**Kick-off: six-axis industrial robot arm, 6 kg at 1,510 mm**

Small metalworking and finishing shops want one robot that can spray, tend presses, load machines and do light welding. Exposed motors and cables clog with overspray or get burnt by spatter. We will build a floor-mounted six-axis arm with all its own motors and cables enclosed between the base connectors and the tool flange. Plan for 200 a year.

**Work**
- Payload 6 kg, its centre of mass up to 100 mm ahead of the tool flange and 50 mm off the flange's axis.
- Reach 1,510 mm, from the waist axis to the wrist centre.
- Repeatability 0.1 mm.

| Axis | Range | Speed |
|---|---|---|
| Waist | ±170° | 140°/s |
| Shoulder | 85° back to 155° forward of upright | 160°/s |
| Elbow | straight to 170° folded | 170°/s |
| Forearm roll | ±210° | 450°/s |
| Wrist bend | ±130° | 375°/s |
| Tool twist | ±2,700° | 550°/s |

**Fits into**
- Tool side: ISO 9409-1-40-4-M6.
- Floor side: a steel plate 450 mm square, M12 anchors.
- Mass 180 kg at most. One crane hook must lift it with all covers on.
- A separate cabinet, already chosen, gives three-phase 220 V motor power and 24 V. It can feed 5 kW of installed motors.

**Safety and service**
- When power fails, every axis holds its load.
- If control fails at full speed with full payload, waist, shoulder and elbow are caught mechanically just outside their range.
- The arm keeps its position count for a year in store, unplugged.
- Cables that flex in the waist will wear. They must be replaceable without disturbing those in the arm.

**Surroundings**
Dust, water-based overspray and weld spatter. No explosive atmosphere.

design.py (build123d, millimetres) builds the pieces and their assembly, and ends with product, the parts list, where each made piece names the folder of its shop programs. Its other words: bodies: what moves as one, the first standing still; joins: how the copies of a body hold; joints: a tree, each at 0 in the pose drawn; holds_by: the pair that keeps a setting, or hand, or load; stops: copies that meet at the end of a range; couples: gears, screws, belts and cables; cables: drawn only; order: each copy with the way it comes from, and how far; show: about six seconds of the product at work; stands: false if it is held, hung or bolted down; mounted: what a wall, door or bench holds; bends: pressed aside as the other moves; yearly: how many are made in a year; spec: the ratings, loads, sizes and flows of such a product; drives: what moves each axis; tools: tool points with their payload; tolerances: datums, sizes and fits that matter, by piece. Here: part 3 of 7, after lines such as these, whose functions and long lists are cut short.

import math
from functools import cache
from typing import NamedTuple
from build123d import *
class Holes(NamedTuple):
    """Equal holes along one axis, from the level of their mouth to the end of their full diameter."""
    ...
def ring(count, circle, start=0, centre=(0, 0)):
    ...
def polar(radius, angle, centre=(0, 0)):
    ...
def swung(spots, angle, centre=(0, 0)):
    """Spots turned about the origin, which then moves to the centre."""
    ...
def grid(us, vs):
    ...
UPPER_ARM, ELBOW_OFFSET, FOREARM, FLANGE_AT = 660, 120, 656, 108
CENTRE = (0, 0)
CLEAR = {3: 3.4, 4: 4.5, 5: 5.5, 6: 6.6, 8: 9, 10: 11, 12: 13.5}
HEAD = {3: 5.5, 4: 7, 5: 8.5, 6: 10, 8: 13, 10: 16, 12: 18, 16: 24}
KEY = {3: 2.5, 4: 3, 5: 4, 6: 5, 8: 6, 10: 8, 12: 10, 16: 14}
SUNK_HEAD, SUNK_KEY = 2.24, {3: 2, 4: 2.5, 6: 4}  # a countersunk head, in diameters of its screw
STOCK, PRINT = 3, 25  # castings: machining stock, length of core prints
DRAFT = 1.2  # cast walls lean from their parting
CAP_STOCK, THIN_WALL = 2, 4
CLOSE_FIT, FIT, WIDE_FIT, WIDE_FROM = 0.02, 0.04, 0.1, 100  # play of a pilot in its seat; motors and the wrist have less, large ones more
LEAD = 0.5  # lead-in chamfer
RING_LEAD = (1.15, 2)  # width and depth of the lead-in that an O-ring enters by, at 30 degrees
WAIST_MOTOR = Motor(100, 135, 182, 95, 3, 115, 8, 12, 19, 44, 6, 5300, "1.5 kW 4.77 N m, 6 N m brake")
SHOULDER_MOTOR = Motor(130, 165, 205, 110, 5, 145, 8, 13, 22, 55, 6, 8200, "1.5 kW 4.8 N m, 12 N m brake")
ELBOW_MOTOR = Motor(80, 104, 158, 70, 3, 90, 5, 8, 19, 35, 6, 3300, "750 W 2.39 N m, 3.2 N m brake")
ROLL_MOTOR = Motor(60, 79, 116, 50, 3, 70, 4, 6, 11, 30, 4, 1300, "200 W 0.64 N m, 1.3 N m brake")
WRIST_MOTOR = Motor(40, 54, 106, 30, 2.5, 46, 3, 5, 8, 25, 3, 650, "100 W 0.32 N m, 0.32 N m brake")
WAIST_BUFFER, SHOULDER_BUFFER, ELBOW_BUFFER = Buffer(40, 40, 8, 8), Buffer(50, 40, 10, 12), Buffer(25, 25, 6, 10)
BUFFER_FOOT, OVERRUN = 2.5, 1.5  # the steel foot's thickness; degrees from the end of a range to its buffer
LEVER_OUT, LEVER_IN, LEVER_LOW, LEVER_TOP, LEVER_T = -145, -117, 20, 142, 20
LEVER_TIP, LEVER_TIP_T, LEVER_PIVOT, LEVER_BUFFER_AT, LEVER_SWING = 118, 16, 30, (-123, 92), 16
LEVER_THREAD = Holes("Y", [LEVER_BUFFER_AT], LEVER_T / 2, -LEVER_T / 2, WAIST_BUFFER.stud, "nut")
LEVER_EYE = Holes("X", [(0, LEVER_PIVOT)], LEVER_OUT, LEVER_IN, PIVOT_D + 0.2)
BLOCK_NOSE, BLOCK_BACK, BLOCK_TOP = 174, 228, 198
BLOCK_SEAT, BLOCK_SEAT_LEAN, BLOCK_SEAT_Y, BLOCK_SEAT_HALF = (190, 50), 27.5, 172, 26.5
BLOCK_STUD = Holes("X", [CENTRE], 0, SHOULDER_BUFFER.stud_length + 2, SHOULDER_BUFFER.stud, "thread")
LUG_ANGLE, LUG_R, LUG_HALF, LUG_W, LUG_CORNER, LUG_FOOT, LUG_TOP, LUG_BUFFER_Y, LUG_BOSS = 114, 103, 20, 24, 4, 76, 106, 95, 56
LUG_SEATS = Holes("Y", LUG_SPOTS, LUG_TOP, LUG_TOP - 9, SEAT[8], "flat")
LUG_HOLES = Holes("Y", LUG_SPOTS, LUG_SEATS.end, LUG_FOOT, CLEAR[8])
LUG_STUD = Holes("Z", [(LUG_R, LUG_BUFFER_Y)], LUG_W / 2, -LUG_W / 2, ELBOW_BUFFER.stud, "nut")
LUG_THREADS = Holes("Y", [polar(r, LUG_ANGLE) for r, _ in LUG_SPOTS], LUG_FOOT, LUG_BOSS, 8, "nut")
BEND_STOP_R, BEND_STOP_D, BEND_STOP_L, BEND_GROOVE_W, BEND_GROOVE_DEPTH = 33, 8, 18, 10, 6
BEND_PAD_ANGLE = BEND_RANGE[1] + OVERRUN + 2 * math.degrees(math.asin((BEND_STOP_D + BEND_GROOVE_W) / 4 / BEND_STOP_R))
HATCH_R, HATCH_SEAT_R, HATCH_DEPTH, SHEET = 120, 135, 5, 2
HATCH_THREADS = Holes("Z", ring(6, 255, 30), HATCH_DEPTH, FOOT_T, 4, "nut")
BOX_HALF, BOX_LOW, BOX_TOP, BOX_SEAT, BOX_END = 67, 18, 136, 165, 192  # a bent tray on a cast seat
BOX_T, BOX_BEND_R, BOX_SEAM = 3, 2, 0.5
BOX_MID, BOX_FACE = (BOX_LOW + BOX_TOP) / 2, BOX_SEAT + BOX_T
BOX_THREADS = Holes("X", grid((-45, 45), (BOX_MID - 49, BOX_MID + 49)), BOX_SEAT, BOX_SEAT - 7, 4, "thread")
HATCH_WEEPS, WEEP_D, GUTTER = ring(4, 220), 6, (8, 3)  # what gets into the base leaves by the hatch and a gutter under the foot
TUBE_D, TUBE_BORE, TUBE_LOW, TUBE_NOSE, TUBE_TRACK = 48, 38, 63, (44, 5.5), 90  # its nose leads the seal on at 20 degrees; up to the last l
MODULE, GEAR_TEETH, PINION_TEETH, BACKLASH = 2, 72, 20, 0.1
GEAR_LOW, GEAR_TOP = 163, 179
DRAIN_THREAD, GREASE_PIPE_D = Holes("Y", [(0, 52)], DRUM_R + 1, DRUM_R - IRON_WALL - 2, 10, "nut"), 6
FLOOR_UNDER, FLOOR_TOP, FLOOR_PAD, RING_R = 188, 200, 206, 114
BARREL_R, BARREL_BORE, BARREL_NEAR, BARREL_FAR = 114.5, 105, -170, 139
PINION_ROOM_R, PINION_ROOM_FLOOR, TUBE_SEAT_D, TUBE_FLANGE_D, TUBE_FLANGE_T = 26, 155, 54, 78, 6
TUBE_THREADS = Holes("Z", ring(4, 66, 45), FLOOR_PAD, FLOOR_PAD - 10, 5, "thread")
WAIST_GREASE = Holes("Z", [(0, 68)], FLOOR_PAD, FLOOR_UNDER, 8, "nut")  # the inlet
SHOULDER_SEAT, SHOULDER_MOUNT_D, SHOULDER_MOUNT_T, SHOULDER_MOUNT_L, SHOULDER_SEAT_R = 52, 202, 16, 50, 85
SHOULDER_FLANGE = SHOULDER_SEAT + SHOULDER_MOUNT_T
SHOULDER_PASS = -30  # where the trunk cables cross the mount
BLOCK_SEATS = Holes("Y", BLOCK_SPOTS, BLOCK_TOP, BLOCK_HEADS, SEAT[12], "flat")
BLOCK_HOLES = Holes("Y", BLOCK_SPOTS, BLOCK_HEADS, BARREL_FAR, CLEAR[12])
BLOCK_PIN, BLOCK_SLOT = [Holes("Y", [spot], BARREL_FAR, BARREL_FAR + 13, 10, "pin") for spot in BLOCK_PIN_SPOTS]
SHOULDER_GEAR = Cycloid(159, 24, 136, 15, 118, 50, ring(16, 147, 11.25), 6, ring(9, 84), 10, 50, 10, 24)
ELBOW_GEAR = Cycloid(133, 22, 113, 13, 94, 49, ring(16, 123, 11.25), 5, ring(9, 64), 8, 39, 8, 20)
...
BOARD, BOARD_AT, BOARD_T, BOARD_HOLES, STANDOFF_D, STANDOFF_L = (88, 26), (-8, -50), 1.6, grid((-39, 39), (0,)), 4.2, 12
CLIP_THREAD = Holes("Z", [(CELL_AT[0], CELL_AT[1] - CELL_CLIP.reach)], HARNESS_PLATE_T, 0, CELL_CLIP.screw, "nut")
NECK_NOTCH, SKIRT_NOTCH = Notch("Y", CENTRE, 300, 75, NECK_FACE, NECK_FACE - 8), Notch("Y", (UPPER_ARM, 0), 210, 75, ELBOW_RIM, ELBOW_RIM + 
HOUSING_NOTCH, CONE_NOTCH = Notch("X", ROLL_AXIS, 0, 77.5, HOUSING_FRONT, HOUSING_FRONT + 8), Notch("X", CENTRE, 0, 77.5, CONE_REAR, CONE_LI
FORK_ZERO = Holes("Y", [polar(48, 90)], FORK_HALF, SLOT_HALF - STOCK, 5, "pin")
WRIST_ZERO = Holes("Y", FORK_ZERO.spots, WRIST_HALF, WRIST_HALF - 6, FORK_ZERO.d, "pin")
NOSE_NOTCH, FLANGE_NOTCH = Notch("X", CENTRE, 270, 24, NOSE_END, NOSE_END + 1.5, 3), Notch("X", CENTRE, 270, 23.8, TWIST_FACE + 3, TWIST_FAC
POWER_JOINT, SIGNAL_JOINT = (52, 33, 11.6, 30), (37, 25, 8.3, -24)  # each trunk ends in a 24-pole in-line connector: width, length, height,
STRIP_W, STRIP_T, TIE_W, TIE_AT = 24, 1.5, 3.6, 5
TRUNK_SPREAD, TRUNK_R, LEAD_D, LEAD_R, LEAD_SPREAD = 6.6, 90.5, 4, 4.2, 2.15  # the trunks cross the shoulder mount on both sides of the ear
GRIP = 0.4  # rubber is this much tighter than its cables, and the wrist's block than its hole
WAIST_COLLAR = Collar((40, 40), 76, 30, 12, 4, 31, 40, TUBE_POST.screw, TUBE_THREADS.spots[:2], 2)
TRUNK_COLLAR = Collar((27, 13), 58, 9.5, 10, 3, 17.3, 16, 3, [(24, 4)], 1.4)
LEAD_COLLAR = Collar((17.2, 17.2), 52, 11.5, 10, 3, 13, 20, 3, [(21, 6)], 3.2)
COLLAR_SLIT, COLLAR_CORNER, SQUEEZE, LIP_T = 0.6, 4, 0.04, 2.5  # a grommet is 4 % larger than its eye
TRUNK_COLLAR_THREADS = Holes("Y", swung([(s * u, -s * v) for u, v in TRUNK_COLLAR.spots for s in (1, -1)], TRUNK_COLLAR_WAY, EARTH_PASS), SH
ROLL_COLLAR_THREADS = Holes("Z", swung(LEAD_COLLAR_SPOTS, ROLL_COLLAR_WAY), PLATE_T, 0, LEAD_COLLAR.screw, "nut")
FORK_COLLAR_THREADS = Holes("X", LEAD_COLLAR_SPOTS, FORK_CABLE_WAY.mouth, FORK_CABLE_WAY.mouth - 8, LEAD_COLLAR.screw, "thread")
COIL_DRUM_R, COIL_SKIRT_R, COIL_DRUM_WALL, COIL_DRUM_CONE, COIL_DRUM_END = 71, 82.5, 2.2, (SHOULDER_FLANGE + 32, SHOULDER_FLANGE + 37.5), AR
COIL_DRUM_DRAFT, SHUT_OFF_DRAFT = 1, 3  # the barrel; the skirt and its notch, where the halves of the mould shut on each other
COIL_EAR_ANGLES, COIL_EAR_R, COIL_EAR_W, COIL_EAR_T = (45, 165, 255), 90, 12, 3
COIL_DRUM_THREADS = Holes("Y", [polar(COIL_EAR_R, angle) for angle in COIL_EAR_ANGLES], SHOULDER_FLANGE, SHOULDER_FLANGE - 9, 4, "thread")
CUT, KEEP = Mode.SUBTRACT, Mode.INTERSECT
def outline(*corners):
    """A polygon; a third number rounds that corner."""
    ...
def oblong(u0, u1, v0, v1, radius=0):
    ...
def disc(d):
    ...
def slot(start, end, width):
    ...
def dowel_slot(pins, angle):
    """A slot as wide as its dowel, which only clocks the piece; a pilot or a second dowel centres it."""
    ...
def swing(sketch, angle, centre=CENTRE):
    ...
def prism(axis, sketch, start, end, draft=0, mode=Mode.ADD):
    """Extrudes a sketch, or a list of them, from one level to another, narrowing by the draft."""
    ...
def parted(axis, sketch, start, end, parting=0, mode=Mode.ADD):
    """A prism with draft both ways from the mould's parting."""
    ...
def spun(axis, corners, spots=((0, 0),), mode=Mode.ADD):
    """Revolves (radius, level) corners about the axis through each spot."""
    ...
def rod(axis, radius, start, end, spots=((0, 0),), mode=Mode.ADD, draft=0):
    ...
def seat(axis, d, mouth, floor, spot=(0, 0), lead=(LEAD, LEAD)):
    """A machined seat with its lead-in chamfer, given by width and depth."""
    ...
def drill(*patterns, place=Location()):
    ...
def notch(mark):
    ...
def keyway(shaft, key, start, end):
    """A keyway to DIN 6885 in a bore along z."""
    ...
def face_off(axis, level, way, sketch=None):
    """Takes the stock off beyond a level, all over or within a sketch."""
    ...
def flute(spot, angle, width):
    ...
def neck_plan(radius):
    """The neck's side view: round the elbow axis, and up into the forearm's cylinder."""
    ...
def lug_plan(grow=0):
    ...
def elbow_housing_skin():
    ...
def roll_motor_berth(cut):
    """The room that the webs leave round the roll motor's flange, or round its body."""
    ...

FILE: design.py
@cache
def elbow_housing_room():
    """The core, with prints at all four openings."""
    bore, front, rear, face = HOUSING_R - ALU_WALL, HOUSING_FRONT - 4, HOUSING_REAR + 4, NECK_FACE + STOCK
    with BuildPart() as room:
        prism("Y", neck_plan(NECK_R - ALU_WALL - 1), -NECK_HALF + ALU_WALL + 0.5, NECK_HALF - ALU_WALL - 0.5)
        prism("Y", oblong(ROLL_SEAT + 18, 100, -100, 200), -90, 90, mode=KEEP)
        fillet(room.edges().filter_by(Plane.XZ), 4)
        rough = ROLL_MOUNT_D / 2 - STOCK
        spun("X", [(0, front - PRINT), (HUB_ROOM_R - STOCK, front - PRINT), (HUB_ROOM_R - STOCK, ROLL_SEAT - 14), (rough, ROLL_SEAT - 10), (rough, ROLL_SEAT - STOCK), (ROLL_SEAT_R, ROLL_SEAT - STOCK),
                   (ROLL_SEAT_R, ROLL_MOUNT_THREADS.end, 3), (bore, ROLL_MOUNT_THREADS.end, 4), (bore, HOUSING_REAR - 24), (REAR_BORE_R, HOUSING_REAR - 15), (REAR_BORE_R, rear + PRINT), (0, rear + PRINT)], [ROLL_AXIS])
        rod("X", KEY_WAY_D / 2 + 1.5, ROLL_SEAT - STOCK - 1, ROLL_SEAT + 20, swung(CONE_SPOTS, 0, ROLL_AXIS))
        spun("Y", [(0, -face - PRINT), (CHAMBER_R - 2, -face - PRINT), (CHAMBER_R - 0.5, -face), (CHAMBER_R - 0.5, face), (CHAMBER_R - 2, face + PRINT), (0, face + PRINT)])
        with BuildPart(mode=Mode.PRIVATE) as webs:
            prism("Y", outline((-105, -90), (90, -90), (90, 30), (38, 70, 20), (-38, 70, 20), (-105, 30)), ELBOW_SEAT - ELBOW_WEB, ELBOW_SEAT + STOCK)
            rod("Y", ELBOW_MOUNT_D / 2 - STOCK, -20, 40, mode=CUT)
            rod("Y", ELBOW_CAP_BOSS_D / 2, -face, ELBOW_CAP_BOSS_END, ELBOW_CAP.spots)
            prism("Y", slot(*LUG_THREADS.spots, 22), 75, LUG_BOSS, 5)
            rod("Z", LIFT_BOSS[0] / 2, LIFT_BOSS[1], PAD_TOP + 15, LIFT_THREAD.spots)
            prism("X", roll_motor_berth(False), ROLL_PLATE_AT - 5, ROLL_PLATE_AT + 19, mode=CUT)
            prism("X", roll_motor_berth(True), ROLL_PLATE_AT + 19, 90, mode=CUT)
        add(webs.part, mode=CUT)
    return room.part


def make_elbow_housing():
    with BuildPart() as housing:
        add(elbow_housing_skin())
        add(elbow_housing_room(), mode=CUT)
        face_off("X", HOUSING_FRONT, -1)
        face_off("X", HOUSING_REAR, 1, oblong(-90, 90, ELBOW_OFFSET - 90, ELBOW_OFFSET + 90))
        face_off("Y", -NECK_FACE, -1)
        face_off("Y", NECK_FACE, 1)
        seat("X", 2 * HUB_ROOM_R, HOUSING_FRONT, ROLL_SEAT - 8, ROLL_AXIS)
        seat("X", ROLL_MOUNT_D, ROLL_SEAT - 8, ROLL_SEAT, ROLL_AXIS)
        rod("Y", ELBOW_GEAR.flange_d / 2 + 1.5, ELBOW_SEAT, ELBOW_SEAT + STOCK + 1, mode=CUT)
        seat("Y", ELBOW_MOUNT_D, ELBOW_SEAT, ELBOW_SEAT - 18)
        prism("Y", swing(lug_plan(WIDE_FIT / 2), LUG_ANGLE), NECK_FACE, LUG_FOOT, mode=CUT)
        prism("Z", oblong(*LIFT_SEAT[0], *LIFT_SEAT[1], LIFT_SEAT[2]), PAD_TOP, PAD_TOP + 10, mode=CUT)
        notch(NECK_NOTCH)
        notch(HOUSING_NOTCH)
        drill(LUG_THREADS, JACK_THREAD, *BELT_PORT_HOLES, STRIP_THREADS, LIFT_THREAD, ELBOW_CAP_OPEN_THREAD)
        drill(ROLL_MOUNT_THREADS, REAR_CAP_THREADS, ELBOW_CAP_THREADS, ELBOW_CASE_THREADS, HOUSING_CLAMP_HOLES, PAD_THREADS)
    return housing.part


# ---------------------------------------------------------------- Forearm


@cache
def forearm_tube_skin():
    with BuildPart() as skin:
        rear, front = CONE_REAR + 4, FOREARM_FRONT - 4
        spun("X", [(0, rear + 1), (HOUSING_R - 0.5, rear + 1), (HOUSING_R - 0.5, CONE_LIP, 5), (FOREARM_R, CONE_FRONT, 12), (FOREARM_R, front - 1), (0, front - 1)])
        parted("Z", oblong(front, rear, -90, 90), -90, 90, mode=KEEP)
    return skin.part


@cache
def forearm_tube_room():
    bore, wall = FOREARM_R - FOREARM_WALL, FOREARM_FRONT + END_WALL + 2
    with BuildPart() as room:
        spun("X", [(0, CONE_REAR + 4 + PRINT), (bore - 0.5, CONE_REAR + 4 + PRINT), (bore - 0.5, CONE_FRONT), (bore, CONE_FRONT - 10), (bore, wall, 3), (FORK_PILOT_D / 2 - STOCK, wall),
                   (FORK_PILOT_D / 2 - STOCK, FOREARM_FRONT - 4 - PRINT), (0, FOREARM_FRONT - 4 - PRINT)])
    return room.part


def make_forearm_tube():
    with BuildPart() as tube:
        add(forearm_tube_skin())
        add(forearm_tube_room(), mode=CUT)
        face_off("X", CONE_REAR, 1)
        face_off("X", FOREARM_FRONT, -1)
        seat("X", HUB_PILOT_D, CONE_REAR, CONE_REAR - HUB_PILOT_L - 1)
        seat("X", FORK_PILOT_D, FOREARM_FRONT, FOREARM_FRONT + END_WALL + 3)
        rod("X", FOREARM_R - FOREARM_WALL - 3.5, END_HOLES.end, END_HOLES.end + 3, mode=CUT)
        notch(CONE_NOTCH)
        drill(CONE_THREADS, CONE_PIN, END_HOLES, END_PIN)
        for angle in CONE_SIDE_ANGLES:
            drill(CONE_SIDE_THREAD, place=Rot(angle, 0, 0))
    return tube.part


def keyhole(radius, half, end, blend):
    """A round head with a straight tail: the outline of the fork and of its covers."""
    with BuildSketch() as shape:
        Circle(radius)
        add(oblong(0, end, -half, half))
        fillet(shape.vertices().filter_by(lambda v: 0 < v.X < radius), blend)
    return shape.sketch


def fork_taper(wall=0):
    """The plan of fork and covers, which narrows toward the tube."""
    run = (COVER_FLAT - TAPER_HALF) / (FORK_END - TAPER_FROM)
    side = [(-70, 100), (TAPER_FROM - (100 - COVER_FLAT) / run - 2.6 * wall, 100), (FORK_END + 12 - 2.6 * wall, TAPER_HALF - 12 * run)]
    return outline(*side, *[(x, -y) for x, y in side[::-1]])


@cache
def fork_skin():
    half, end = FORK_HALF + 3, FORK_END + FORK_PILOT_L + 3
    with BuildPart() as skin:
        prism("Y", keyhole(HEAD_R, FORK_H, end + 2, HEAD_BLEND), -half - 1, half + 1)
        with BuildSketch(mode=Mode.PRIVATE) as plan:
            add(oblong(-70, end, -half, half))
            add(fork_taper(-0.4), mode=KEEP)
            add(oblong(-80, SLOT_END - STOCK, -SLOT_HALF + 3, SLOT_HALF - 3, 3), mode=CUT)
        parted("Z", plan.sketch, -HEAD_R - 1, HEAD_R + 1, mode=KEEP)
        chamfer(skin.edges().filter_by(lambda e: abs(abs(e.center().Z) - FORK_H) < 0.01 and 185 < e.center().X < FORK_END - 5), 4)
    return skin.part


@cache
def fork_room():
    """The core: the motor room across the fork, the pockets of the cheeks and the two bores."""
    out = FORK_HALF + 3 + PRINT
    with BuildPart() as room:
        prism("Y", oblong(MOTOR_ROOM[0], PLATE_ROOM[1] + 6, -MOTOR_ROOM[2], MOTOR_ROOM[2], 5), -out, out)
        with BuildPart(mode=Mode.PRIVATE) as tail:
            prism("Y", oblong(MOTOR_ROOM[0], MOTOR_ROOM[1] + 6, -FORK_H + 6, FORK_H - 6, 5), BEND_PLATE_THREADS.end, FORK_HALF - 14)
            prism("Z", fork_taper(6), -50, 50, mode=KEEP)
        add(tail.part)
        prism("Y", oblong(46, SLOT_END - 6, -CHEEK_POCKET, CHEEK_POCKET, 6), -SLOT_HALF - 6, -out)
        prism("Y", oblong(46, PLATE_ROOM[1], -CHEEK_POCKET, CHEEK_POCKET, 6), SLOT_HALF + 6, out)
        for side, bore in ((-1, BEND_PILOT_D), (1, TRUNNION_D)):
            prism("Y", oblong(20, MOTOR_ROOM[0] + 10, -16, 16), side * (FORK_HALF - 8), side * out)
            spun("Y", [(0, side * (SLOT_HALF - 4)), (bore / 2 - STOCK, side * (SLOT_HALF - 4)), (bore / 2 - STOCK, side * (TRUNNION_SEAT + STOCK)), (CHEEK_ROOM_R - STOCK, side * (TRUNNION_SEAT + STOCK)),
                       (CHEEK_ROOM_R - STOCK, side * out), (0, side * out)])
        rod("Y", 5.5, SLOT_HALF, FORK_HALF + 3, LEAD_CLIP_THREAD.spots, CUT, 2)
    return room.part

def make_fork():
    with BuildPart() as fork:
        add(fork_skin())
        add(fork_room(), mode=CUT)
        for side in (-1, 1):
            face_off("Y", side * FORK_HALF, side)
        prism("Z", oblong(-80, SLOT_END, -SLOT_HALF, SLOT_HALF, 6), -60, 60, mode=CUT)
        r, end = FORK_SPIGOT_D / 2, FORK_END + FORK_PILOT_L
        spun("X", [(r, FORK_END), (80, FORK_END), (80, end + 10), (0, end + 10), (0, end), (r - LEAD, end), (r, end - LEAD)], mode=CUT)
        rod("Y", CHEEK_ROOM_R, BEND_SEAT, -FORK_HALF, mode=CUT)
        seat("Y", BEND_PILOT_D, BEND_SEAT, -SLOT_HALF)
        prism("Y", oblong(PLATE_ROOM[0], PLATE_ROOM[1], -PLATE_ROOM[2], PLATE_ROOM[2], PLATE_ROOM_CORNER), BEND_PLATE_SEAT, -FORK_HALF, mode=CUT)
        rod("Y", CHEEK_ROOM_R, TRUNNION_SEAT, FORK_HALF, mode=CUT)
        seat("Y", TRUNNION_D, TRUNNION_SEAT, SLOT_HALF)
        drill(*FORK_COVER_THREADS, BEND_CASE_THREADS, BEND_PLATE_THREADS, TRUNNION_THREADS, FORK_THREADS, FORK_PIN, FORK_CABLE_WAY, BEND_STOP_HOLE, FORK_ZERO, LEAD_CLIP_THREAD, FORK_COLLAR_THREADS)
    return fork.part


@cache
def fork_cover_skin():
    with BuildPart() as skin:
        prism("Y", keyhole(HEAD_R + 0.2, FORK_H + 0.2, FORK_COVER_END, HEAD_BLEND), FORK_HALF - CAP_STOCK, COVER_FLAT, 3)
        fillet(skin.edges().group_by(Axis.Y)[-1].filter_by(lambda e: e.center().X < FORK_COVER_END - 1), 2)
        prism("Y", keyhole(BULGE_R, BULGE_HALF, FORK_COVER_END - 2, BULGE_BLEND), COVER_FLAT, COVER_CROWN, BULGE_LEAN)
        prism("Z", fork_taper(), -60, 60, mode=KEEP)
    return skin.part


@cache
def fork_cover_room():
    """The core: the hollow of the bulge, where belt or leads run."""
    low = FORK_HALF - CAP_STOCK
    mouth = keyhole(BULGE_R + 0.5, BULGE_HALF + 0.5, FORK_COVER_END - 14, BULGE_BLEND)
    with BuildPart() as room:
        prism("Y", mouth, low, COVER_CROWN - THIN_WALL, BULGE_LEAN)
        prism("Z", fork_taper(THIN_WALL), -60, 60, mode=KEEP)
        prism("Y", mouth, low, low - PRINT / 2, 3)
    return room.part


def make_fork_cover():
    with BuildPart() as cover:
        add(fork_cover_skin())
        add(fork_cover_room(), mode=CUT)
        face_off("Y", FORK_HALF, -1)
        drill(FORK_COVER_SEATS, FORK_COVER_HOLES)
    return cover.part


# ---------------------------------------------------------------- Wrist


@cache
def wrist_body_skin():
    with BuildPart() as skin:
        spun("X", [(0, WRIST_FRONT - 5), (NOSE_R, WRIST_FRONT - 5), (NOSE_R, 0), (TAIL_R, 0), (TAIL_R, WRIST_REAR + 5), (0, WRIST_REAR + 5)])
        parted("Y", oblong(WRIST_FRONT - STOCK, WRIST_REAR + STOCK, -60, 60), -WRIST_HALF + 0.5, WRIST_HALF - 0.5, mode=KEEP)
        for side in (-1, 1):
            rod("Y", HEAD_R + 0.3, 0, side * (WRIST_HALF + 2), draft=DRAFT)
    return skin.part


@cache
def wrist_body_room():
    """The core: the motor's way, and a room above and below it for the leads."""
    half, high = WRIST_ROOM[0] / 2, WRIST_ROOM[1] / 2
    with BuildPart() as room:
        prism("X", oblong(-half, half, -high, high, 5), WRIST_FRONT - 4 - PRINT, WRIST_REAR + 4 + PRINT)
        with BuildPart(mode=Mode.PRIVATE) as drum:
            rod("Y", HEAD_R - 7, -half + 1, half - 1)
            prism("Y", oblong(-38, 38, -60, 60), -40, 40, mode=KEEP)
        add(drum.part)
        rod("Y", BEARING_D / 2 - 4, half - 2, WRIST_HALF + 2 + PRINT / 2, draft=DRAFT)
    return room.part


def stop_groove():
    with BuildSketch() as groove:
        SlotArc(Edge.make_three_point_arc(*[polar(BEND_STOP_R, angle) for angle in (-BEND_PAD_ANGLE, 0, BEND_PAD_ANGLE)]), BEND_GROOVE_W)
    return groove.sketch


def make_wrist_body():
    with BuildPart() as body:
        add(wrist_body_skin())
        add(wrist_body_room(), mode=CUT)
        for side in (-1, 1):
            face_off("Y", side * WRIST_HALF, side)
        face_off("X", WRIST_FRONT, -1)
        face_off("X", WRIST_REAR, 1)
        seat("X", TWIST_PILOT_D, WRIST_FRONT, TWIST_MOTOR_AT + 8)
        seat("Y", BEND_OUT_D, -WRIST_HALF, BEND_FACE)
        seat("Y", BEARING_SEAT_D, WRIST_HALF, BEARING_SEAT)
        rod("Y", BEARING_D / 2 - 2, WRIST_ROOM[0] / 2 - 2, BEARING_SEAT, mode=CUT)
        prism("Y", stop_groove(), WRIST_HALF, WRIST_HALF - BEND_GROOVE_DEPTH, mode=CUT)
        prism("Y", dowel_slot(BEND_OUT_PIN, 0), BEND_OUT_PIN.mouth, BEND_OUT_PIN.end, mode=CUT)
        drill(BEND_OUT_SEATS, BEND_OUT_HOLES, NOSE_THREADS, TAIL_THREADS, WRIST_ZERO)
    return body.part


@cache
def wrist_cap_skin():
    low = WRIST_REAR - CAP_STOCK
    with BuildPart() as skin:
        spun("X", [(0, low), (TAIL_R, low), (TAIL_R - 0.4, WRIST_END - 12, 4), (TAIL_R - 13, WRIST_END, 4), (0, WRIST_END)])
        prism("X", oblong(-WRIST_HALF + 0.5, WRIST_HALF - 0.5, -60, 60), low, WRIST_END + 1, DRAFT, KEEP)
    return skin.part


@cache
def wrist_cap_room():
    low, mouth = WRIST_REAR - CAP_STOCK, oblong(-27, 27, -28, 28, 14)
    with BuildPart() as room:
        prism("X", mouth, low, WRIST_END - THIN_WALL, 6)
        prism("X", mouth, low, low - PRINT / 2, 3)
    return room.part


def make_wrist_cap():
    with BuildPart() as cap:
        add(wrist_cap_skin())
        add(wrist_cap_room(), mode=CUT)
        face_off("X", WRIST_REAR, -1)
        drill(TAIL_SEATS, TAIL_HOLES)
    return cap.part


# ---------------------------------------------------------------- Hard stops


def lever_plan():
    with BuildSketch() as plan:
        add(oblong(LEVER_OUT, LEVER_IN, LEVER_LOW, LEVER_TOP, 3))
        with Locations(LEVER_BUFFER_AT):
            Circle(WAIST_BUFFER.d / 2)
        fillet(plan.vertices().filter_by(lambda v: abs(v.X - LEVER_IN) < 0.01 and abs(v.Y - LEVER_BUFFER_AT[1]) < WAIST_BUFFER.d / 2), 5)
    return plan.sketch


def make_stop_lever():
    with BuildPart() as lever:
        prism("Y", lever_plan(), -LEVER_T / 2, LEVER_T / 2)
        for side in (-1, 1):
            face_off("Y", side * LEVER_TIP_T / 2, side, oblong(LEVER_OUT - 1, LEVER_IN + 1, LEVER_TIP, LEVER_TOP + 1))
        drill(LEVER_THREAD, LEVER_EYE)
    return lever.part


def block_plan():
    """A wedge whose two flanks are the buffers' seats."""
    lean = math.tan(math.radians(BLOCK_SEAT_LEAN))
    u, v = polar(BLOCK_SEAT_HALF, 90 - BLOCK_SEAT_LEAN, BLOCK_SEAT)
    half = [(BLOCK_NOSE, BLOCK_SEAT[1] - (BLOCK_SEAT[0] - BLOCK_NOSE) / lean), (u, v), (BLOCK_BACK, v - (BLOCK_BACK - u) * lean)]
    return outline(*half, *[(u, -v) for u, v in half[::-1]])


def block_seat(side):
    """A buffer's seat; its x points into the block."""
    return Pos(BLOCK_SEAT[0], BLOCK_SEAT_Y, side * BLOCK_SEAT[1]) * Rot(0, side * BLOCK_SEAT_LEAN, 0)


def make_stop_block():
    with BuildPart() as block:
        prism("Y", block_plan(), BARREL_FAR, BLOCK_TOP)
        drill(BLOCK_SEATS, BLOCK_HOLES, BLOCK_PIN)
        prism("Y", dowel_slot(BLOCK_SLOT, 90), BLOCK_SLOT.mouth, BLOCK_SLOT.end, mode=CUT)
        for side in (-1, 1):
            drill(BLOCK_STUD, place=block_seat(side))
    return block.part


def make_stop_lug():
    with BuildPart() as lug:
        prism("Y", lug_plan(), LUG_FOOT, LUG_TOP)
        drill(LUG_SEATS, LUG_HOLES, LUG_STUD)
    return lug.part


# ---------------------------------------------------------------- What anchors and guides the cables


def eye(length, width):
    return disc(width) if length == width else slot(((width - length) / 2, 0), ((length - width) / 2, 0), width)


def collar_plan(collar):
    end, slit = collar.length / 2, COLLAR_SLIT / 2
    with BuildSketch() as plan:
        add(outline((-end, slit), (end, slit), (end, collar.half, COLLAR_CORNER), (-end, collar.half, COLLAR_CORNER)))
        add(eye(*collar.eye), mode=CUT)
    return plan.sketch


def collar_holes(collar):
    """The holes that hold a half down, the one for its own cross screw, and the thread for the other half's."""
    across = [Holes("Y", [(side * collar.cross_at, collar.t / 2)], collar.half, COLLAR_SLIT / 2, collar.cross, kind) for side, kind in ((1, "sunk"), (-1, "nut"))]
    return Holes("Z", collar.spots, collar.t, 0, CLEAR[collar.screw]), *across


def collar_half(collar):
    with BuildPart() as half:
        prism("Z", collar_plan(collar), 0, collar.t)
        drill(*collar_holes(collar))
    return half.part


def make_waist_collar():
    return collar_half(WAIST_COLLAR)


def make_trunk_collar():
    return collar_half(TRUNK_COLLAR)


def make_lead_collar():
    return collar_half(LEAD_COLLAR)


def coil_drum_form(inset, rise, corners):
    """The outside of the drum, or its hollow: a skirt, a cone and the barrel."""
    (low, high), (lean, skirt_lean) = (level + rise for level in COIL_DRUM_CONE), (math.tan(math.radians(angle)) for angle in (COIL_DRUM_DRAFT, SHUT_OFF_DRAFT))
    skirt, barrel = COIL_SKIRT_R - inset, COIL_DRUM_R - inset
    with BuildPart() as form:
        spun("Y", [(0, SHOULDER_FLANGE), (skirt + (low - SHOULDER_FLANGE) * skirt_lean, SHOULDER_FLANGE), (skirt, low, corners[0]), (barrel + (COIL_DRUM_END - high) * lean, high, corners[1]),
                   (barrel, COIL_DRUM_END), (0, COIL_DRUM_END)])
    return form.part


def coil_drum_skin():
    return coil_drum_form(0, 2, (3, 4))


def coil_drum_room():
    """The hollow, with the notch round the trunks' collar."""
    end = TRUNK_COLLAR.length / 2 + 2
    with BuildPart() as room:
        prism("Y", swing(oblong(0, BARREL_BORE, -end, end), SHOULDER_PASS), SHOULDER_FLANGE, SHOULDER_FLANGE + TRUNK_COLLAR.t + 4, SHUT_OFF_DRAFT)
        add(coil_drum_skin(), mode=KEEP)
        add(coil_drum_form(COIL_DRUM_WALL, 0, (1, 6)))
    return room.part


def make_coil_drum():
    """Its skirt stands on the shoulder mount by three ears."""
    foot = SHOULDER_FLANGE
    with BuildPart() as drum:
        add(coil_drum_skin())
        prism("Y", [slot(polar(COIL_SKIRT_R - COIL_EAR_W, angle), spot, COIL_EAR_W) for spot, angle in zip(COIL_DRUM_THREADS.spots, COIL_EAR_ANGLES)], foot, foot + COIL_EAR_T, COIL_DRUM_DRAFT)
        add(coil_drum_room(), mode=CUT)
        drill(Holes("Y", COIL_DRUM_THREADS.spots, foot + COIL_EAR_T, foot, CLEAR[COIL_DRUM_THREADS.d]))
    return drum.part


# ---------------------------------------------------------------- Turned pieces, as (radius, level) corners from one end round to the other


def broken(corners, *which, size=LEAD):
    """The same corners, with those whose number is named chamfered."""
    out = []
    for k, here in enumerate(corners):
        toward = lambda other: tuple(round(a + (b - a) * size / math.dist(here, other), 3) for a, b in zip(here, other))
        out += [toward(corners[k - 1]), toward(corners[(k + 1) % len(corners)])] if k in which else [here]
    return out


def pilot(d, play=None):
    """The radius of a spigot for a seat of that diameter."""
    return (d - (play or (WIDE_FIT if d > WIDE_FROM else FIT))) / 2


def turned(axis, corners, *holes):
    with BuildPart() as piece:
        spun(axis, corners)
        if holes:
            drill(*holes)
    return piece.part


def guide_tube_section(grind=0):
    top, r, track = FLOOR_PAD + TUBE_FLANGE_T, pilot(TUBE_SEAT_D), TUBE_D / 2 + grind
    nose = TUBE_LOW + TUBE_NOSE[1] * (2 * track - TUBE_NOSE[0]) / (TUBE_D - TUBE_NOSE[0])
    return broken([(TUBE_BORE / 2, TUBE_LOW), (TUBE_NOSE[0] / 2, TUBE_LOW), (track, nose), (track, TUBE_SHANK_TOP), (r, TUBE_SHANK_TOP), (r, FLOOR_PAD), (TUBE_FLANGE_D / 2, FLOOR_PAD), (TUBE_FLANGE_D / 2, top),
                   (TUBE_BORE / 2, top)], 0, 4, 7, 8, size=1)


def tube_relief():
    """Lets the grinding wheel run out beyond the seal's track."""
    r = TUBE_D / 2
    return [(r + 0.5, TUBE_TRACK - 3), (r - 0.5, TUBE_TRACK + 3), (r - 0.5, TUBE_SHANK_TOP), (r + 0.5, TUBE_SHANK_TOP)]


def make_guide_tube():
    middle, width, depth = TUBE_GROOVE
    r = TUBE_SEAT_D / 2
    with BuildPart() as tube:
        spun("Z", guide_tube_section())
        spun("Z", tube_relief(), mode=CUT)
        spun("Z", [(r - depth, middle - width / 2), (r, middle - width / 2), (r, middle + width / 2), (r - depth, middle + width / 2)], mode=CUT)
        drill(TUBE_HOLES)
    return tube.part


def spur(teeth):
    """The outline of a spur gear of 20 degrees, with a tooth on its x axis."""
    pitch_r, angle = MODULE * teeth / 2, math.radians(20)
    base, tip, root = pitch_r * math.cos(angle), pitch_r + MODULE, pitch_r - 1.25 * MODULE
    involute = lambda r: math.tan(a := math.acos(min(base / r, 1))) - a
    half = lambda r: math.degrees((math.pi * MODULE / 2 - BACKLASH) / 2 / pitch_r + involute(pitch_r) - involute(r))
    start = max(base, root + 0.45 * MODULE)
    foot = half(start) + math.degrees(0.33 * MODULE / root)
    flank = [(start + (tip - start) * k / 4, half(start + (tip - start) * k / 4)) for k in range(5)]
    edges = []
    for k in range(teeth):
        at = lambda r, a: Vector(*polar(r, 360 * k / teeth + a))
        for side in (-1, 1):
            edges.append(Edge.make_spline([at(r, side * a) for r, a in flank]))
            edges.append(Edge.make_three_point_arc(at(start, side * flank[0][1]), at(root + 0.13 * MODULE, side * (0.7 * flank[0][1] + 0.3 * foot)), at(root, side * foot)))
        edges.append(Edge.make_three_point_arc(at(tip, -flank[-1][1]), at(tip, 0), at(tip, flank[-1][1])))
        edges.append(Edge.make_three_point_arc(at(root, foot), at(root, 180 / teeth), at(root, 360 / teeth - foot)))
    face = Face(Wire(edges))
    return face if face.normal_at().Z > 0 else -face


def centre_gear_section(grind=0):
    tip, web = MODULE * (GEAR_TEETH + 2) / 2, GEAR_LOW + GEAR_WEB
    return broken([(SLEEVE_PILOT_D / 2 - grind, GEAR_LOW), (tip, GEAR_LOW), (tip, GEAR_TOP), (GEAR_RECESS_D / 2, GEAR_TOP), (GEAR_RECESS_D / 2, web), (SLEEVE_PILOT_D / 2 - grind, web)], 0, 3, 4, size=0.8)


def make_centre_gear():
    with BuildPart() as gear:
        spun("Z", centre_gear_section())
        drill(GEAR_HOLES)
        prism("Z", spur(GEAR_TEETH), GEAR_LOW - 1, GEAR_TOP + 1, mode=KEEP)
    return gear.part


def waist_pinion_section(grind=0):
    bore, tip = WAIST_MOTOR.shaft / 2 - grind, MODULE * (PINION_TEETH + 2) / 2
    return broken([(bore, PINION_LOW), (tip, PINION_LOW), (tip, GEAR_TOP + 1), (PINION_HUB_D / 2, GEAR_TOP + 1), (PINION_HUB_D / 2, PINION_TOP), (bore, PINION_TOP)], 0, 4, 5, size=0.3)


def make_waist_pinion():
    with BuildPart() as pinion:
        spun("Z", waist_pinion_section())
        prism("Z", spur(PINION_TEETH), PINION_LOW - 1, PINION_TOP + 1, mode=KEEP)
        keyway(WAIST_MOTOR.shaft, WAIST_MOTOR.key, PINION_LOW, PINION_TOP)
    return pinion.part


def mount_inside(motor, gear, seal_seat, seal_at, motor_at, flange):
    """The bore of a drive's mount narrows from the reducer's seat by the seal's to the motor's, so that all three are bored in one chucking."""
    r, pocket = gear.body_d / 2, flange - gear.pilot_l - 1
    return [(r + RING_LEAD[0], flange), (r, flange - RING_LEAD[1]), (r, pocket), (seal_seat / 2 + RING_LEAD[0], pocket), (seal_seat / 2, pocket - RING_LEAD[1]), (seal_seat / 2, motor_at + seal_at),
            (motor.pilot / 2, motor_at + seal_at), (motor.pilot / 2, motor_at + LEAD), (motor.pilot / 2 + LEAD, motor_at)]


def shoulder_mount_section():
    body, rim = SHOULDER_SEAT_R - 3, pilot(SHOULDER_MOUNT_D)
    outside = [(body, SHOULDER_MOTOR_AT), (body, SHOULDER_SEAT), (rim, SHOULDER_SEAT), (rim, SHOULDER_FLANGE)]
    return broken(outside + mount_inside(SHOULDER_MOTOR, SHOULDER_GEAR, CARRIER_SEAT, CARRIER_AT, SHOULDER_MOTOR_AT, SHOULDER_FLANGE), 0, 2, 3, size=1)


def make_shoulder_mount():
    with BuildPart() as mount:
        spun("Y", shoulder_mount_section())
        prism("Y", Rot(0, 0, SHOULDER_PASS) * oblong(*NOTCH[0], *NOTCH[1], NOTCH[2]), SHOULDER_SEAT, SHOULDER_FLANGE, mode=CUT)
        rod("Y", SCALLOP_D / 2, SHOULDER_INLET_WAY.end - SCALLOP_W, SHOULDER_INLET_WAY.end, [polar(SCALLOP_R, 270)], CUT)
        drill(SHOULDER_MOUNT_HOLES, SHOULDER_CASE_THREADS, SHOULDER_MOTOR_THREADS, SHOULDER_INLET, SHOULDER_INLET_WAY, TRUNK_COLLAR_THREADS, COIL_DRUM_THREADS)
    return mount.part


def seal_carrier_section():
    (shaft, d, width), low = SHOULDER_SEAL, SHOULDER_MOTOR_AT + CARRIER_AT
    rim, floor, top = (CARRIER_SEAT + CARRIER_TIGHT) / 2, SHOULDER_MOTOR_AT + SEAL_AT + width, low + CARRIER_L
    return broken([(d / 2 + RING_LEAD[0], low), (rim, low), (rim, top), (shaft / 2 + 3, top), (shaft / 2 + 3, floor), (d / 2, floor), (d / 2, low + RING_LEAD[1])], 1, 2, 3)


def make_seal_carrier():
    return turned("Y", seal_carrier_section())


def elbow_mount_section():
    body, rim = pilot(ELBOW_MOUNT_D), ELBOW_GEAR.flange_d / 2
    outside = [(body, ELBOW_MOTOR_AT), (body, ELBOW_SEAT), (rim, ELBOW_SEAT), (rim, ELBOW_FLANGE)]
    return broken(outside + mount_inside(ELBOW_MOTOR, ELBOW_GEAR, ELBOW_SEAL[1], SEAL_AT, ELBOW_MOTOR_AT, ELBOW_FLANGE), 0, 3)


def make_elbow_mount():
    return turned("Y", elbow_mount_section(), ELBOW_MOUNT_HOLES, ELBOW_MOTOR_THREADS, ELBOW_INLET)


def roll_mount_section():
    rim, floor = pilot(ROLL_MOUNT_D), ROLL_FLANGE + ROLL_PILOT_L + 1
    return broken([(rim, ROLL_FLANGE), (rim, ROLL_SEAT), (ROLL_PULLEY.hub_d / 2 + 4, ROLL_SEAT), (ROLL_PULLEY.hub_d / 2 + 4, floor), (ROLL_PILOT_D / 2, floor), (ROLL_PILOT_D / 2, ROLL_FLANGE)], 0, 1, 2, 5)


def make_roll_mount():
    return turned("X", roll_mount_section(), ROLL_CASE_THREADS, ROLL_MOUNT_HOLES, POST_THREADS, KEY_WAYS)


def forearm_hub_section():
    rim, spigot, bore = HUB_ROOM_R - 1, pilot(HUB_PILOT_D), LINER_D / 2 + 0.1
    return broken([(bore, HUB_FRONT), (spigot, HUB_FRONT), (spigot, CONE_REAR), (rim, CONE_REAR), (rim, HUB_REAR), (ROLL_OUT_D / 2, HUB_REAR), (ROLL_OUT_D / 2, ROLL_FACE), (bore, ROLL_FACE)], 0, 1, 3, 4, 5)


def make_forearm_hub():
    return turned("X", forearm_hub_section(), HUB_HOLES, HUB_CONE_HOLES, HUB_PIN, LINER_THREADS)


def roll_liner_section():
    front = HUB_FRONT - LINER_T
    return broken([(LINER_BORE / 2, front), (LINER_FLANGE_D / 2, front), (LINER_FLANGE_D / 2, HUB_FRONT), (LINER_D / 2, HUB_FRONT), (LINER_D / 2, LINER_END), (LINER_BORE / 2, LINER_END)], 0, 1, 4, 5, size=1)


def make_roll_liner():
    return turned("X", roll_liner_section(), LINER_HOLES)


def pulley_radius(pulley):
    return round(pulley.teeth * BELT_PITCH / 2 / math.pi - BELT_LINE, 2)


def pulley_section(pulley, stock=0):
    r, bore, floor = pulley_radius(pulley) + stock, pulley.bore / 2, ROLL_PULLEY_HOLES.end
    inside = [(bore, pulley.width)] if pulley.key else [(ROLL_WEB_BORE / 2, pulley.width), (ROLL_WEB_BORE / 2, floor), (bore, floor)]
    return broken([(bore, -pulley.hub_l), (pulley.hub_d / 2, -pulley.hub_l), (pulley.hub_d / 2, 0), (r, 0), (r, pulley.width), *inside], 0, 1, 5, size=0.3)


def pulley_holes(pulley):
    """The grooves for the belt's teeth, and their eased lips."""
    r = pulley_radius(pulley)
    return [Holes("Z", ring(pulley.teeth, 2 * (r + out), 180 / pulley.teeth), pulley.width, 0, d, "flat") for out, d in ((-GROOVE_SINK, GROOVE_D), (LIP_OUT, LIP_D))]


def keyed_pulley(pulley):
    with BuildPart() as piece:
        spun("Z", pulley_section(pulley))
        drill(*pulley_holes(pulley))
        keyway(pulley.bore, pulley.key, -pulley.hub_l, pulley.width)
    return piece.part


def make_roll_pulley():
    return turned("Z", pulley_section(ROLL_PULLEY), *pulley_holes(ROLL_PULLEY), ROLL_PULLEY_HOLES)


def make_roll_motor_pulley():
    return keyed_pulley(ROLL_MOTOR_PULLEY)


def make_bend_pulley():
    return keyed_pulley(BEND_PULLEY)


def make_bend_motor_pulley():
    return keyed_pulley(BEND_MOTOR_PULLEY)


def trunnion_section():
    journal, shoulder, top = JOURNAL_D / 2, BEARING_SEAT + BEARING_W + 0.5, TRUNNION_SEAT + TRUNNION_T
    return broken([(TRUNNION_BORE / 2, BEARING_SEAT), (journal, BEARING_SEAT), (journal, shoulder), (journal + 2, shoulder), (journal + 2, SLOT_HALF + 1), (pilot(TRUNNION_D), SLOT_HALF + 1),
                   (pilot(TRUNNION_D), TRUNNION_SEAT), (TRUNNION_FLANGE_D / 2, TRUNNION_SEAT), (TRUNNION_FLANGE_D / 2, top), (TRUNNION_BORE / 2, top)], 0, 1, 5, 8, 9, size=0.8)


def make_trunnion():
    return turned("Y", trunnion_section(), TRUNNION_HOLES)


def twist_mount_section():
    """The motor's seat runs right through, so that both seats are bored in one chucking."""
    floor = TWIST_SEAT + 5
    return broken([(NOSE_R, TWIST_SEAT), (NOSE_R, WRIST_FRONT), (pilot(TWIST_PILOT_D), WRIST_FRONT), (pilot(TWIST_PILOT_D), TWIST_MOTOR_AT), (WRIST_MOTOR.pilot / 2, TWIST_MOTOR_AT), (WRIST_MOTOR.pilot / 2, floor),
                   (TWIST_SPIGOT_D / 2, floor), (TWIST_SPIGOT_D / 2, TWIST_SEAT)], 3, 4, 7)

def make_twist_mount():
    with BuildPart() as mount:
        spun("X", twist_mount_section())
        prism("X", oblong(-NOSE_FLAT, NOSE_FLAT, -60, 60), TWIST_SEAT, TWIST_MOTOR_AT, mode=KEEP)
        drill(TWIST_CASE_THREADS, TWIST_MOTOR_THREADS, TWIST_MOUNT_HOLES)
    return mount.part


def nose_section():
    room, hole = TWIST_CASE_D / 2 + 0.1, TOOL_D / 2 + 0.8
    return broken([(hole, NOSE_END), (NOSE_END_R, NOSE_END), (NOSE_R, NOSE_CONE), (NOSE_R, TWIST_SEAT), (room, TWIST_SEAT), (room, NOSE_END + 3), (hole, NOSE_END + 3)], 0, 4)


def make_nose():
    with BuildPart() as nose:
        spun("X", nose_section())
        prism("X", oblong(-NOSE_FLAT, NOSE_FLAT, -60, 60), NOSE_END, TWIST_SEAT, mode=KEEP)
        notch(NOSE_NOTCH)
        drill(NOSE_SEATS, NOSE_HOLES)
    return nose.part


def tool_flange_section():
    rim, skirt = pilot(TOOL_D, CLOSE_FIT), TWIST_FACE + 3
    return broken([(0, TOOL_HOLES.mouth), (TOOL_RECESS_D / 2, TOOL_HOLES.mouth), (TOOL_RECESS_D / 2, -FLANGE_AT), (rim, -FLANGE_AT), (rim, skirt), (TWIST_OUT_D / 2, skirt), (TWIST_OUT_D / 2, TWIST_FACE), (0, TWIST_FACE)], 2, 3, 5)


def make_tool_flange():
    with BuildPart() as flange:
        spun("X", tool_flange_section())
        notch(FLANGE_NOTCH)
        drill(TOOL_THREADS, TOOL_PIN, TOOL_HOLES)
        prism("X", dowel_slot(FLANGE_PIN, 90), FLANGE_PIN.mouth, FLANGE_PIN.end, mode=CUT)
    return flange.part


# ---------------------------------------------------------------- Sheet pieces, the flat ones drawn on z = 0


def pierced(blank, *holes):
    """A flat outline less round holes, given as (spots, diameter)."""
    with BuildSketch() as flat:
        add(blank)
        for spots, d in holes:
            with Locations(spots):
                Circle(d / 2, mode=CUT)
    return flat.sketch


def plate(flat, thickness, *threads):
    with BuildPart() as piece:
        prism("Z", flat, 0, thickness)
        if threads:
            drill(*threads)
    return piece.part


def base_hatch_flat():
    return pierced(disc(2 * HATCH_SEAT_R - 2), (HATCH_THREADS.spots, CLEAR[4]), (HATCH_WEEPS, WEEP_D))


def make_base_hatch():
    return plate(base_hatch_flat(), SHEET)


def arm_cover_flat():
    return pierced(slot((-ARM_COVER_AT, 0), (ARM_COVER_AT, 0), ARM_COVER[1]), (ARM_COVER_SPOTS, CLEAR[4]))


def make_arm_cover():
    return plate(arm_cover_flat(), SHEET)


def clamp_ring_flat(boss):
    """Spreads the pull of a reducer's output screws over the floor of the arm's well."""
    outer, circle = boss.inner - 2, math.hypot(*boss.gear.out_spots[0])
    return pierced(disc(2 * outer), ([CENTRE], 2 * (2 * circle - outer)), (boss.gear.out_spots, CLEAR[boss.gear.out_screw]))


def make_shoulder_clamp_ring():
    return plate(clamp_ring_flat(ARM_BOSSES[0]), CLAMP_RING_T)


def make_elbow_clamp_ring():
    return plate(clamp_ring_flat(ARM_BOSSES[1]), CLAMP_RING_T)


def harness_plate_flat():
    """The grommet's lip lies in its middle; a grease gun passes it over the waist's inlet."""
    holes = ([CENTRE], WAIST_COLLAR.eye[0] + 2 * WAIST_COLLAR.lip + 0.4), (TUBE_THREADS.spots, CLEAR[TUBE_POST.screw]), (swung(BOARD_HOLES, 0, BOARD_AT), STANDOFF_D), (WAIST_GREASE.spots, GREASE_HOLE_D)
    with BuildSketch() as flat:
        add(pierced(outline(*[(*corner, 6) for corner in HARNESS_PLATE]), *holes, *[([plug.spot], plug.body + 0.4) for plug in TURRET_PLUGS.values()]))
        add([flute(plug.spot, PLUG_SLOTS[name], PLUG_SLOT_W) for name, plug in TURRET_PLUGS.items()], mode=CUT)
    return flat.sketch


def make_harness_plate():
    return plate(harness_plate_flat(), HARNESS_PLATE_T, CLIP_THREAD, PLATE_EARTH, *TURRET_PLUG_THREADS.values())


def connector_strip_flat():
    """Two ties go round each connector, through slots at its sides."""
    end = STRIP_R + 3.5 - STRIP_W / 2
    with BuildSketch() as flat:
        add(pierced(slot((0, -end), (0, end), STRIP_W), (grid((0,), (-STRIP_R, STRIP_R)), CLEAR[3])))
        for width, _, _, place in (POWER_JOINT, SIGNAL_JOINT):
            with Locations(grid((-TIE_AT, TIE_AT), (place - width / 2 - 0.5, place + width / 2 + 0.5))):
                RectangleRounded(TIE_W + 1, 2, 0.4, mode=CUT)
    return flat.sketch


def make_connector_strip():
    return plate(connector_strip_flat(), STRIP_T)


def lead_clamp_flat():
    """It plugs the wrist body's mouth round the twist motor's encoder, and is slit for the two leads."""
    half, roof = (WRIST_ROOM[0] + GRIP) / 2, (WRIST_ROOM[1] + GRIP) / 2
    with BuildSketch() as flat:
        add(pierced(oblong(-half, half, -roof, roof, 5), ([CENTRE], 0.8 * WRIST_MOTOR.frame - GRIP), (WRIST_LEADS, LEAD_D - GRIP)))
        add([oblong(y - 0.5, y + 0.5, z, roof + 1) for y, z in WRIST_LEADS], mode=CUT)
    return flat.sketch


def make_lead_clamp():
    return plate(lead_clamp_flat(), LEAD_CLAMP_T)


def roll_motor_plate_flat():
    """It swings about its first post to tension the belt, and carries the collar of the wrist's leads on the roll axis."""
    (y, z), half, ((ya, za), (yb, zb)) = ROLL_MOTOR_AT, ROLL_MOTOR.frame / 2 + 1, POST_SPOTS
    corners = [(y - half, z - half + 1, 8), (y + half - 2, z - half + 1, 4), (y + half - 2, JACK_AT - 5, 3), (JACK_PAD, JACK_AT - 5, 2), (JACK_PAD, zb + 6, 4), (13, 18, 14), (ya - 5, za + 9, 7), (y - half, z + half, 8)]
    with BuildSketch() as flat:
        add(pierced(outline(*corners), ([ROLL_MOTOR_AT], ROLL_MOTOR.pilot + 0.4), ([CENTRE], FORK_CABLE_WAY.d), (POST_SPOTS[:1], CLEAR[MOTOR_POST.screw])))
        with Locations(POST_SPOTS[1]):
            SlotOverall(CLEAR[MOTOR_POST.screw] + 6, CLEAR[MOTOR_POST.screw], ROLL_MOTOR_WAY, mode=CUT)
    return flat.sketch


def make_roll_motor_plate():
    return plate(roll_motor_plate_flat(), PLATE_T, ROLL_PLATE_THREADS, ROLL_COLLAR_THREADS)


def bend_motor_plate_flat():
    """Its slots let the motor slide to tension the belt."""
    blank = oblong(PLATE_ROOM[0] + 2, PLATE_ROOM[1] - 2, -PLATE_ROOM[2] + 0.5, PLATE_ROOM[2] - 0.5, 5)
    with BuildSketch() as flat:
        add(pierced(blank, ([BEND_MOTOR_AT], WRIST_MOTOR.pilot + 0.4)))
        with Locations(BEND_PLATE_THREADS.spots):
            SlotOverall(CLEAR[4] + 3, CLEAR[4], mode=CUT)
    return flat.sketch


def make_bend_motor_plate():
    return plate(bend_motor_plate_flat(), PLATE_T, BEND_PLATE_MOTOR_THREADS)


def box_floor_holes():
    return *[([plug.spot], plug.body + 0.6) for plug in PLUGS], (BOX_THREADS.spots, CLEAR[4])


def make_connector_box():
    """An open tray: its floor carries the plugs, and its four walls guard them. Beyond their bends the walls widen until they meet."""
    outer = BOX_BEND_R + BOX_T
    with BuildPart() as box:
        for axis, (low, high), (start, end), short in (("Z", (-BOX_HALF, BOX_HALF), (BOX_LOW, BOX_TOP), BOX_T + BOX_SEAM), ("Y", (BOX_LOW, BOX_TOP), (-BOX_HALF, BOX_HALF), 0)):
            channel = outline((BOX_END, low), (BOX_SEAT, low, outer), (BOX_SEAT, high, outer), (BOX_END, high), (BOX_END, high - BOX_T), (BOX_SEAT + BOX_T, high - BOX_T, BOX_BEND_R),
                              (BOX_SEAT + BOX_T, low + BOX_T, BOX_BEND_R), (BOX_END, low + BOX_T))
            prism(axis, channel, start + outer, end - outer)
            prism(axis, [oblong(BOX_SEAT + outer + BOX_SEAM, BOX_END, wall, wall + BOX_T) for wall in (low, high - BOX_T)], start + short, end - short)
        drill(*[Holes("X", spots, BOX_FACE, BOX_SEAT, d) for spots, d in box_floor_holes()], *PLUG_THREADS, BAR_THREADS)
    return box.part


def make_cable_clamp():
    """A saddle over the two trunk cables."""
    t, gap, end = CLAMP_T, CLAMP_GAP / 2, CLAMP_L / 2
    under, over = [(end, 0), (gap, 0, 2 * t), (gap, CLAMP_H, t)], [(gap + t, CLAMP_H + t, 2 * t), (gap + t, t, t), (end, t)]
    mirrored = lambda corners: [(-c[0], *c[1:]) for c in corners[::-1]]
    with BuildPart() as clamp:
        prism("Y", outline(*under, *mirrored(under), *mirrored(over), *over), -CLAMP_W / 2, CLAMP_W / 2)
        drill(Holes("Z", grid((-CLAMP_SPAN / 2, CLAMP_SPAN / 2), (0,)), t, 0, CLEAR[4]))
    return clamp.part


def make_battery_board():
    """Joins the backup cell, and a fresh one while it is changed, to the six encoders."""
    return plate(pierced(oblong(-BOARD[0] / 2, BOARD[0] / 2, -BOARD[1] / 2, BOARD[1] / 2), (BOARD_HOLES, 3.2)), BOARD_T)


# ---------------------------------------------------------------- Bought parts, along z. Motors and reducers have the mounting faces of their class, and plain insides


def hexagon(flats):
    with BuildSketch() as shape:
        RegularPolygon(flats / 2, 6, major_radius=False)
    return shape.sketch


@cache
def cap_screw(d, length):
    r, head, tip = d / 2, HEAD[d] / 2, min(0.1 * d, 0.6)
    with BuildPart() as screw:
        spun("Z", [(0, -length), (r - tip, -length), (r, tip - length), (r, 0), (head, 0), (head, 0.9 * d), (head - 0.1 * d, d), (0, d)])
        prism("Z", hexagon(KEY[d]), d, 0.45 * d, mode=CUT)
    return screw.part


@cache
def button_screw(d, length):
    r = d / 2
    with BuildPart() as screw:
        spun("Z", [(0, -length), (r - 0.4, -length), (r, -length + 0.4), (r, 0), (0.95 * d, 0), (0.95 * d, 0.1 * d), (0.75 * d, 0.36 * d), (0.42 * d, 0.55 * d), (0, 0.55 * d)])
        prism("Z", hexagon(KEY[d] - 0.5), d, 0.2 * d, mode=CUT)
    return screw.part


@cache
def sunk_screw(d, length):
    r, head, tip = d / 2, SUNK_HEAD * d / 2, 0.1 * d
    with BuildPart() as screw:
        spun("Z", [(0, -length), (r - tip, -length), (r, tip - length), (r, r - head), (head, 0), (0, 0)])
        prism("Z", hexagon(SUNK_KEY[d]), 0, -0.42 * d, mode=CUT)
    return screw.part


@cache
def washer_screw(d, length):
    """A cap screw with a captive washer, whose underside lies at 0."""
    washer, t = CAPTIVE_WASHER
    with BuildPart() as screw:
        add(Pos(0, 0, t) * cap_screw(d, length))
        rod("Z", washer / 2, 0, t)
    return screw.part


def end_washer():
    (d, t), head = END_WASHER, SUNK_HEAD * 6
    return turned("Z", [(head / 2, 0), (d / 2, 0), (d / 2, t), (CLEAR[6] / 2, t), (CLEAR[6] / 2, (head - CLEAR[6]) / 2)])


@cache
def set_screw(d, length):
    with BuildPart() as screw:
        spun("Z", [(0, -length), (d / 2 - 0.4, -length), (d / 2, -length + 0.4), (d / 2, 0), (0, 0)])
        prism("Z", hexagon(d / 2), 0, -0.39 * length, mode=CUT)
    return screw.part


@cache
def sleeve(bore, d, length):
    return turned("Z", [(bore / 2, 0), (d / 2, 0), (d / 2, length), (bore / 2, length)])


def dowel(d, length):
    return turned("Z", broken([(0, 0), (d / 2, 0), (d / 2, length), (0, length)], 1, 2, size=min(0.1 * d, 1)))


def buffer_pad(buffer):
    return turned("Z", [(0, BUFFER_FOOT), (buffer.d / 2, BUFFER_FOOT), (buffer.d / 2, buffer.length, 2), (0, buffer.length)])


def buffer_foot(buffer):
    return turned("Z", broken([(0, -buffer.stud_length), (buffer.stud / 2, -buffer.stud_length), (buffer.stud / 2, 0), (buffer.d / 2, 0), (buffer.d / 2, BUFFER_FOOT), (0, BUFFER_FOOT)], 1))


def grease_pipe(length):
    """Its thread points to -z; the other end has a hexagon and a cone nipple to DIN 71412."""
    r, top = GREASE_PIPE_D / 2, length + 3
    with BuildPart() as pipe:
        spun("Z", [(0, -PIPE_THREAD), (r - 0.5, -PIPE_THREAD), (r, 0.5 - PIPE_THREAD), (r, top), (2.3, top + 3), (3.25, top + 5), (2.2, top + 7.5), (0, top + 7.5)])
        prism("Z", hexagon(7), length, top)
        rod("Z", 1.5, -PIPE_THREAD, top, mode=CUT)
    return pipe.part
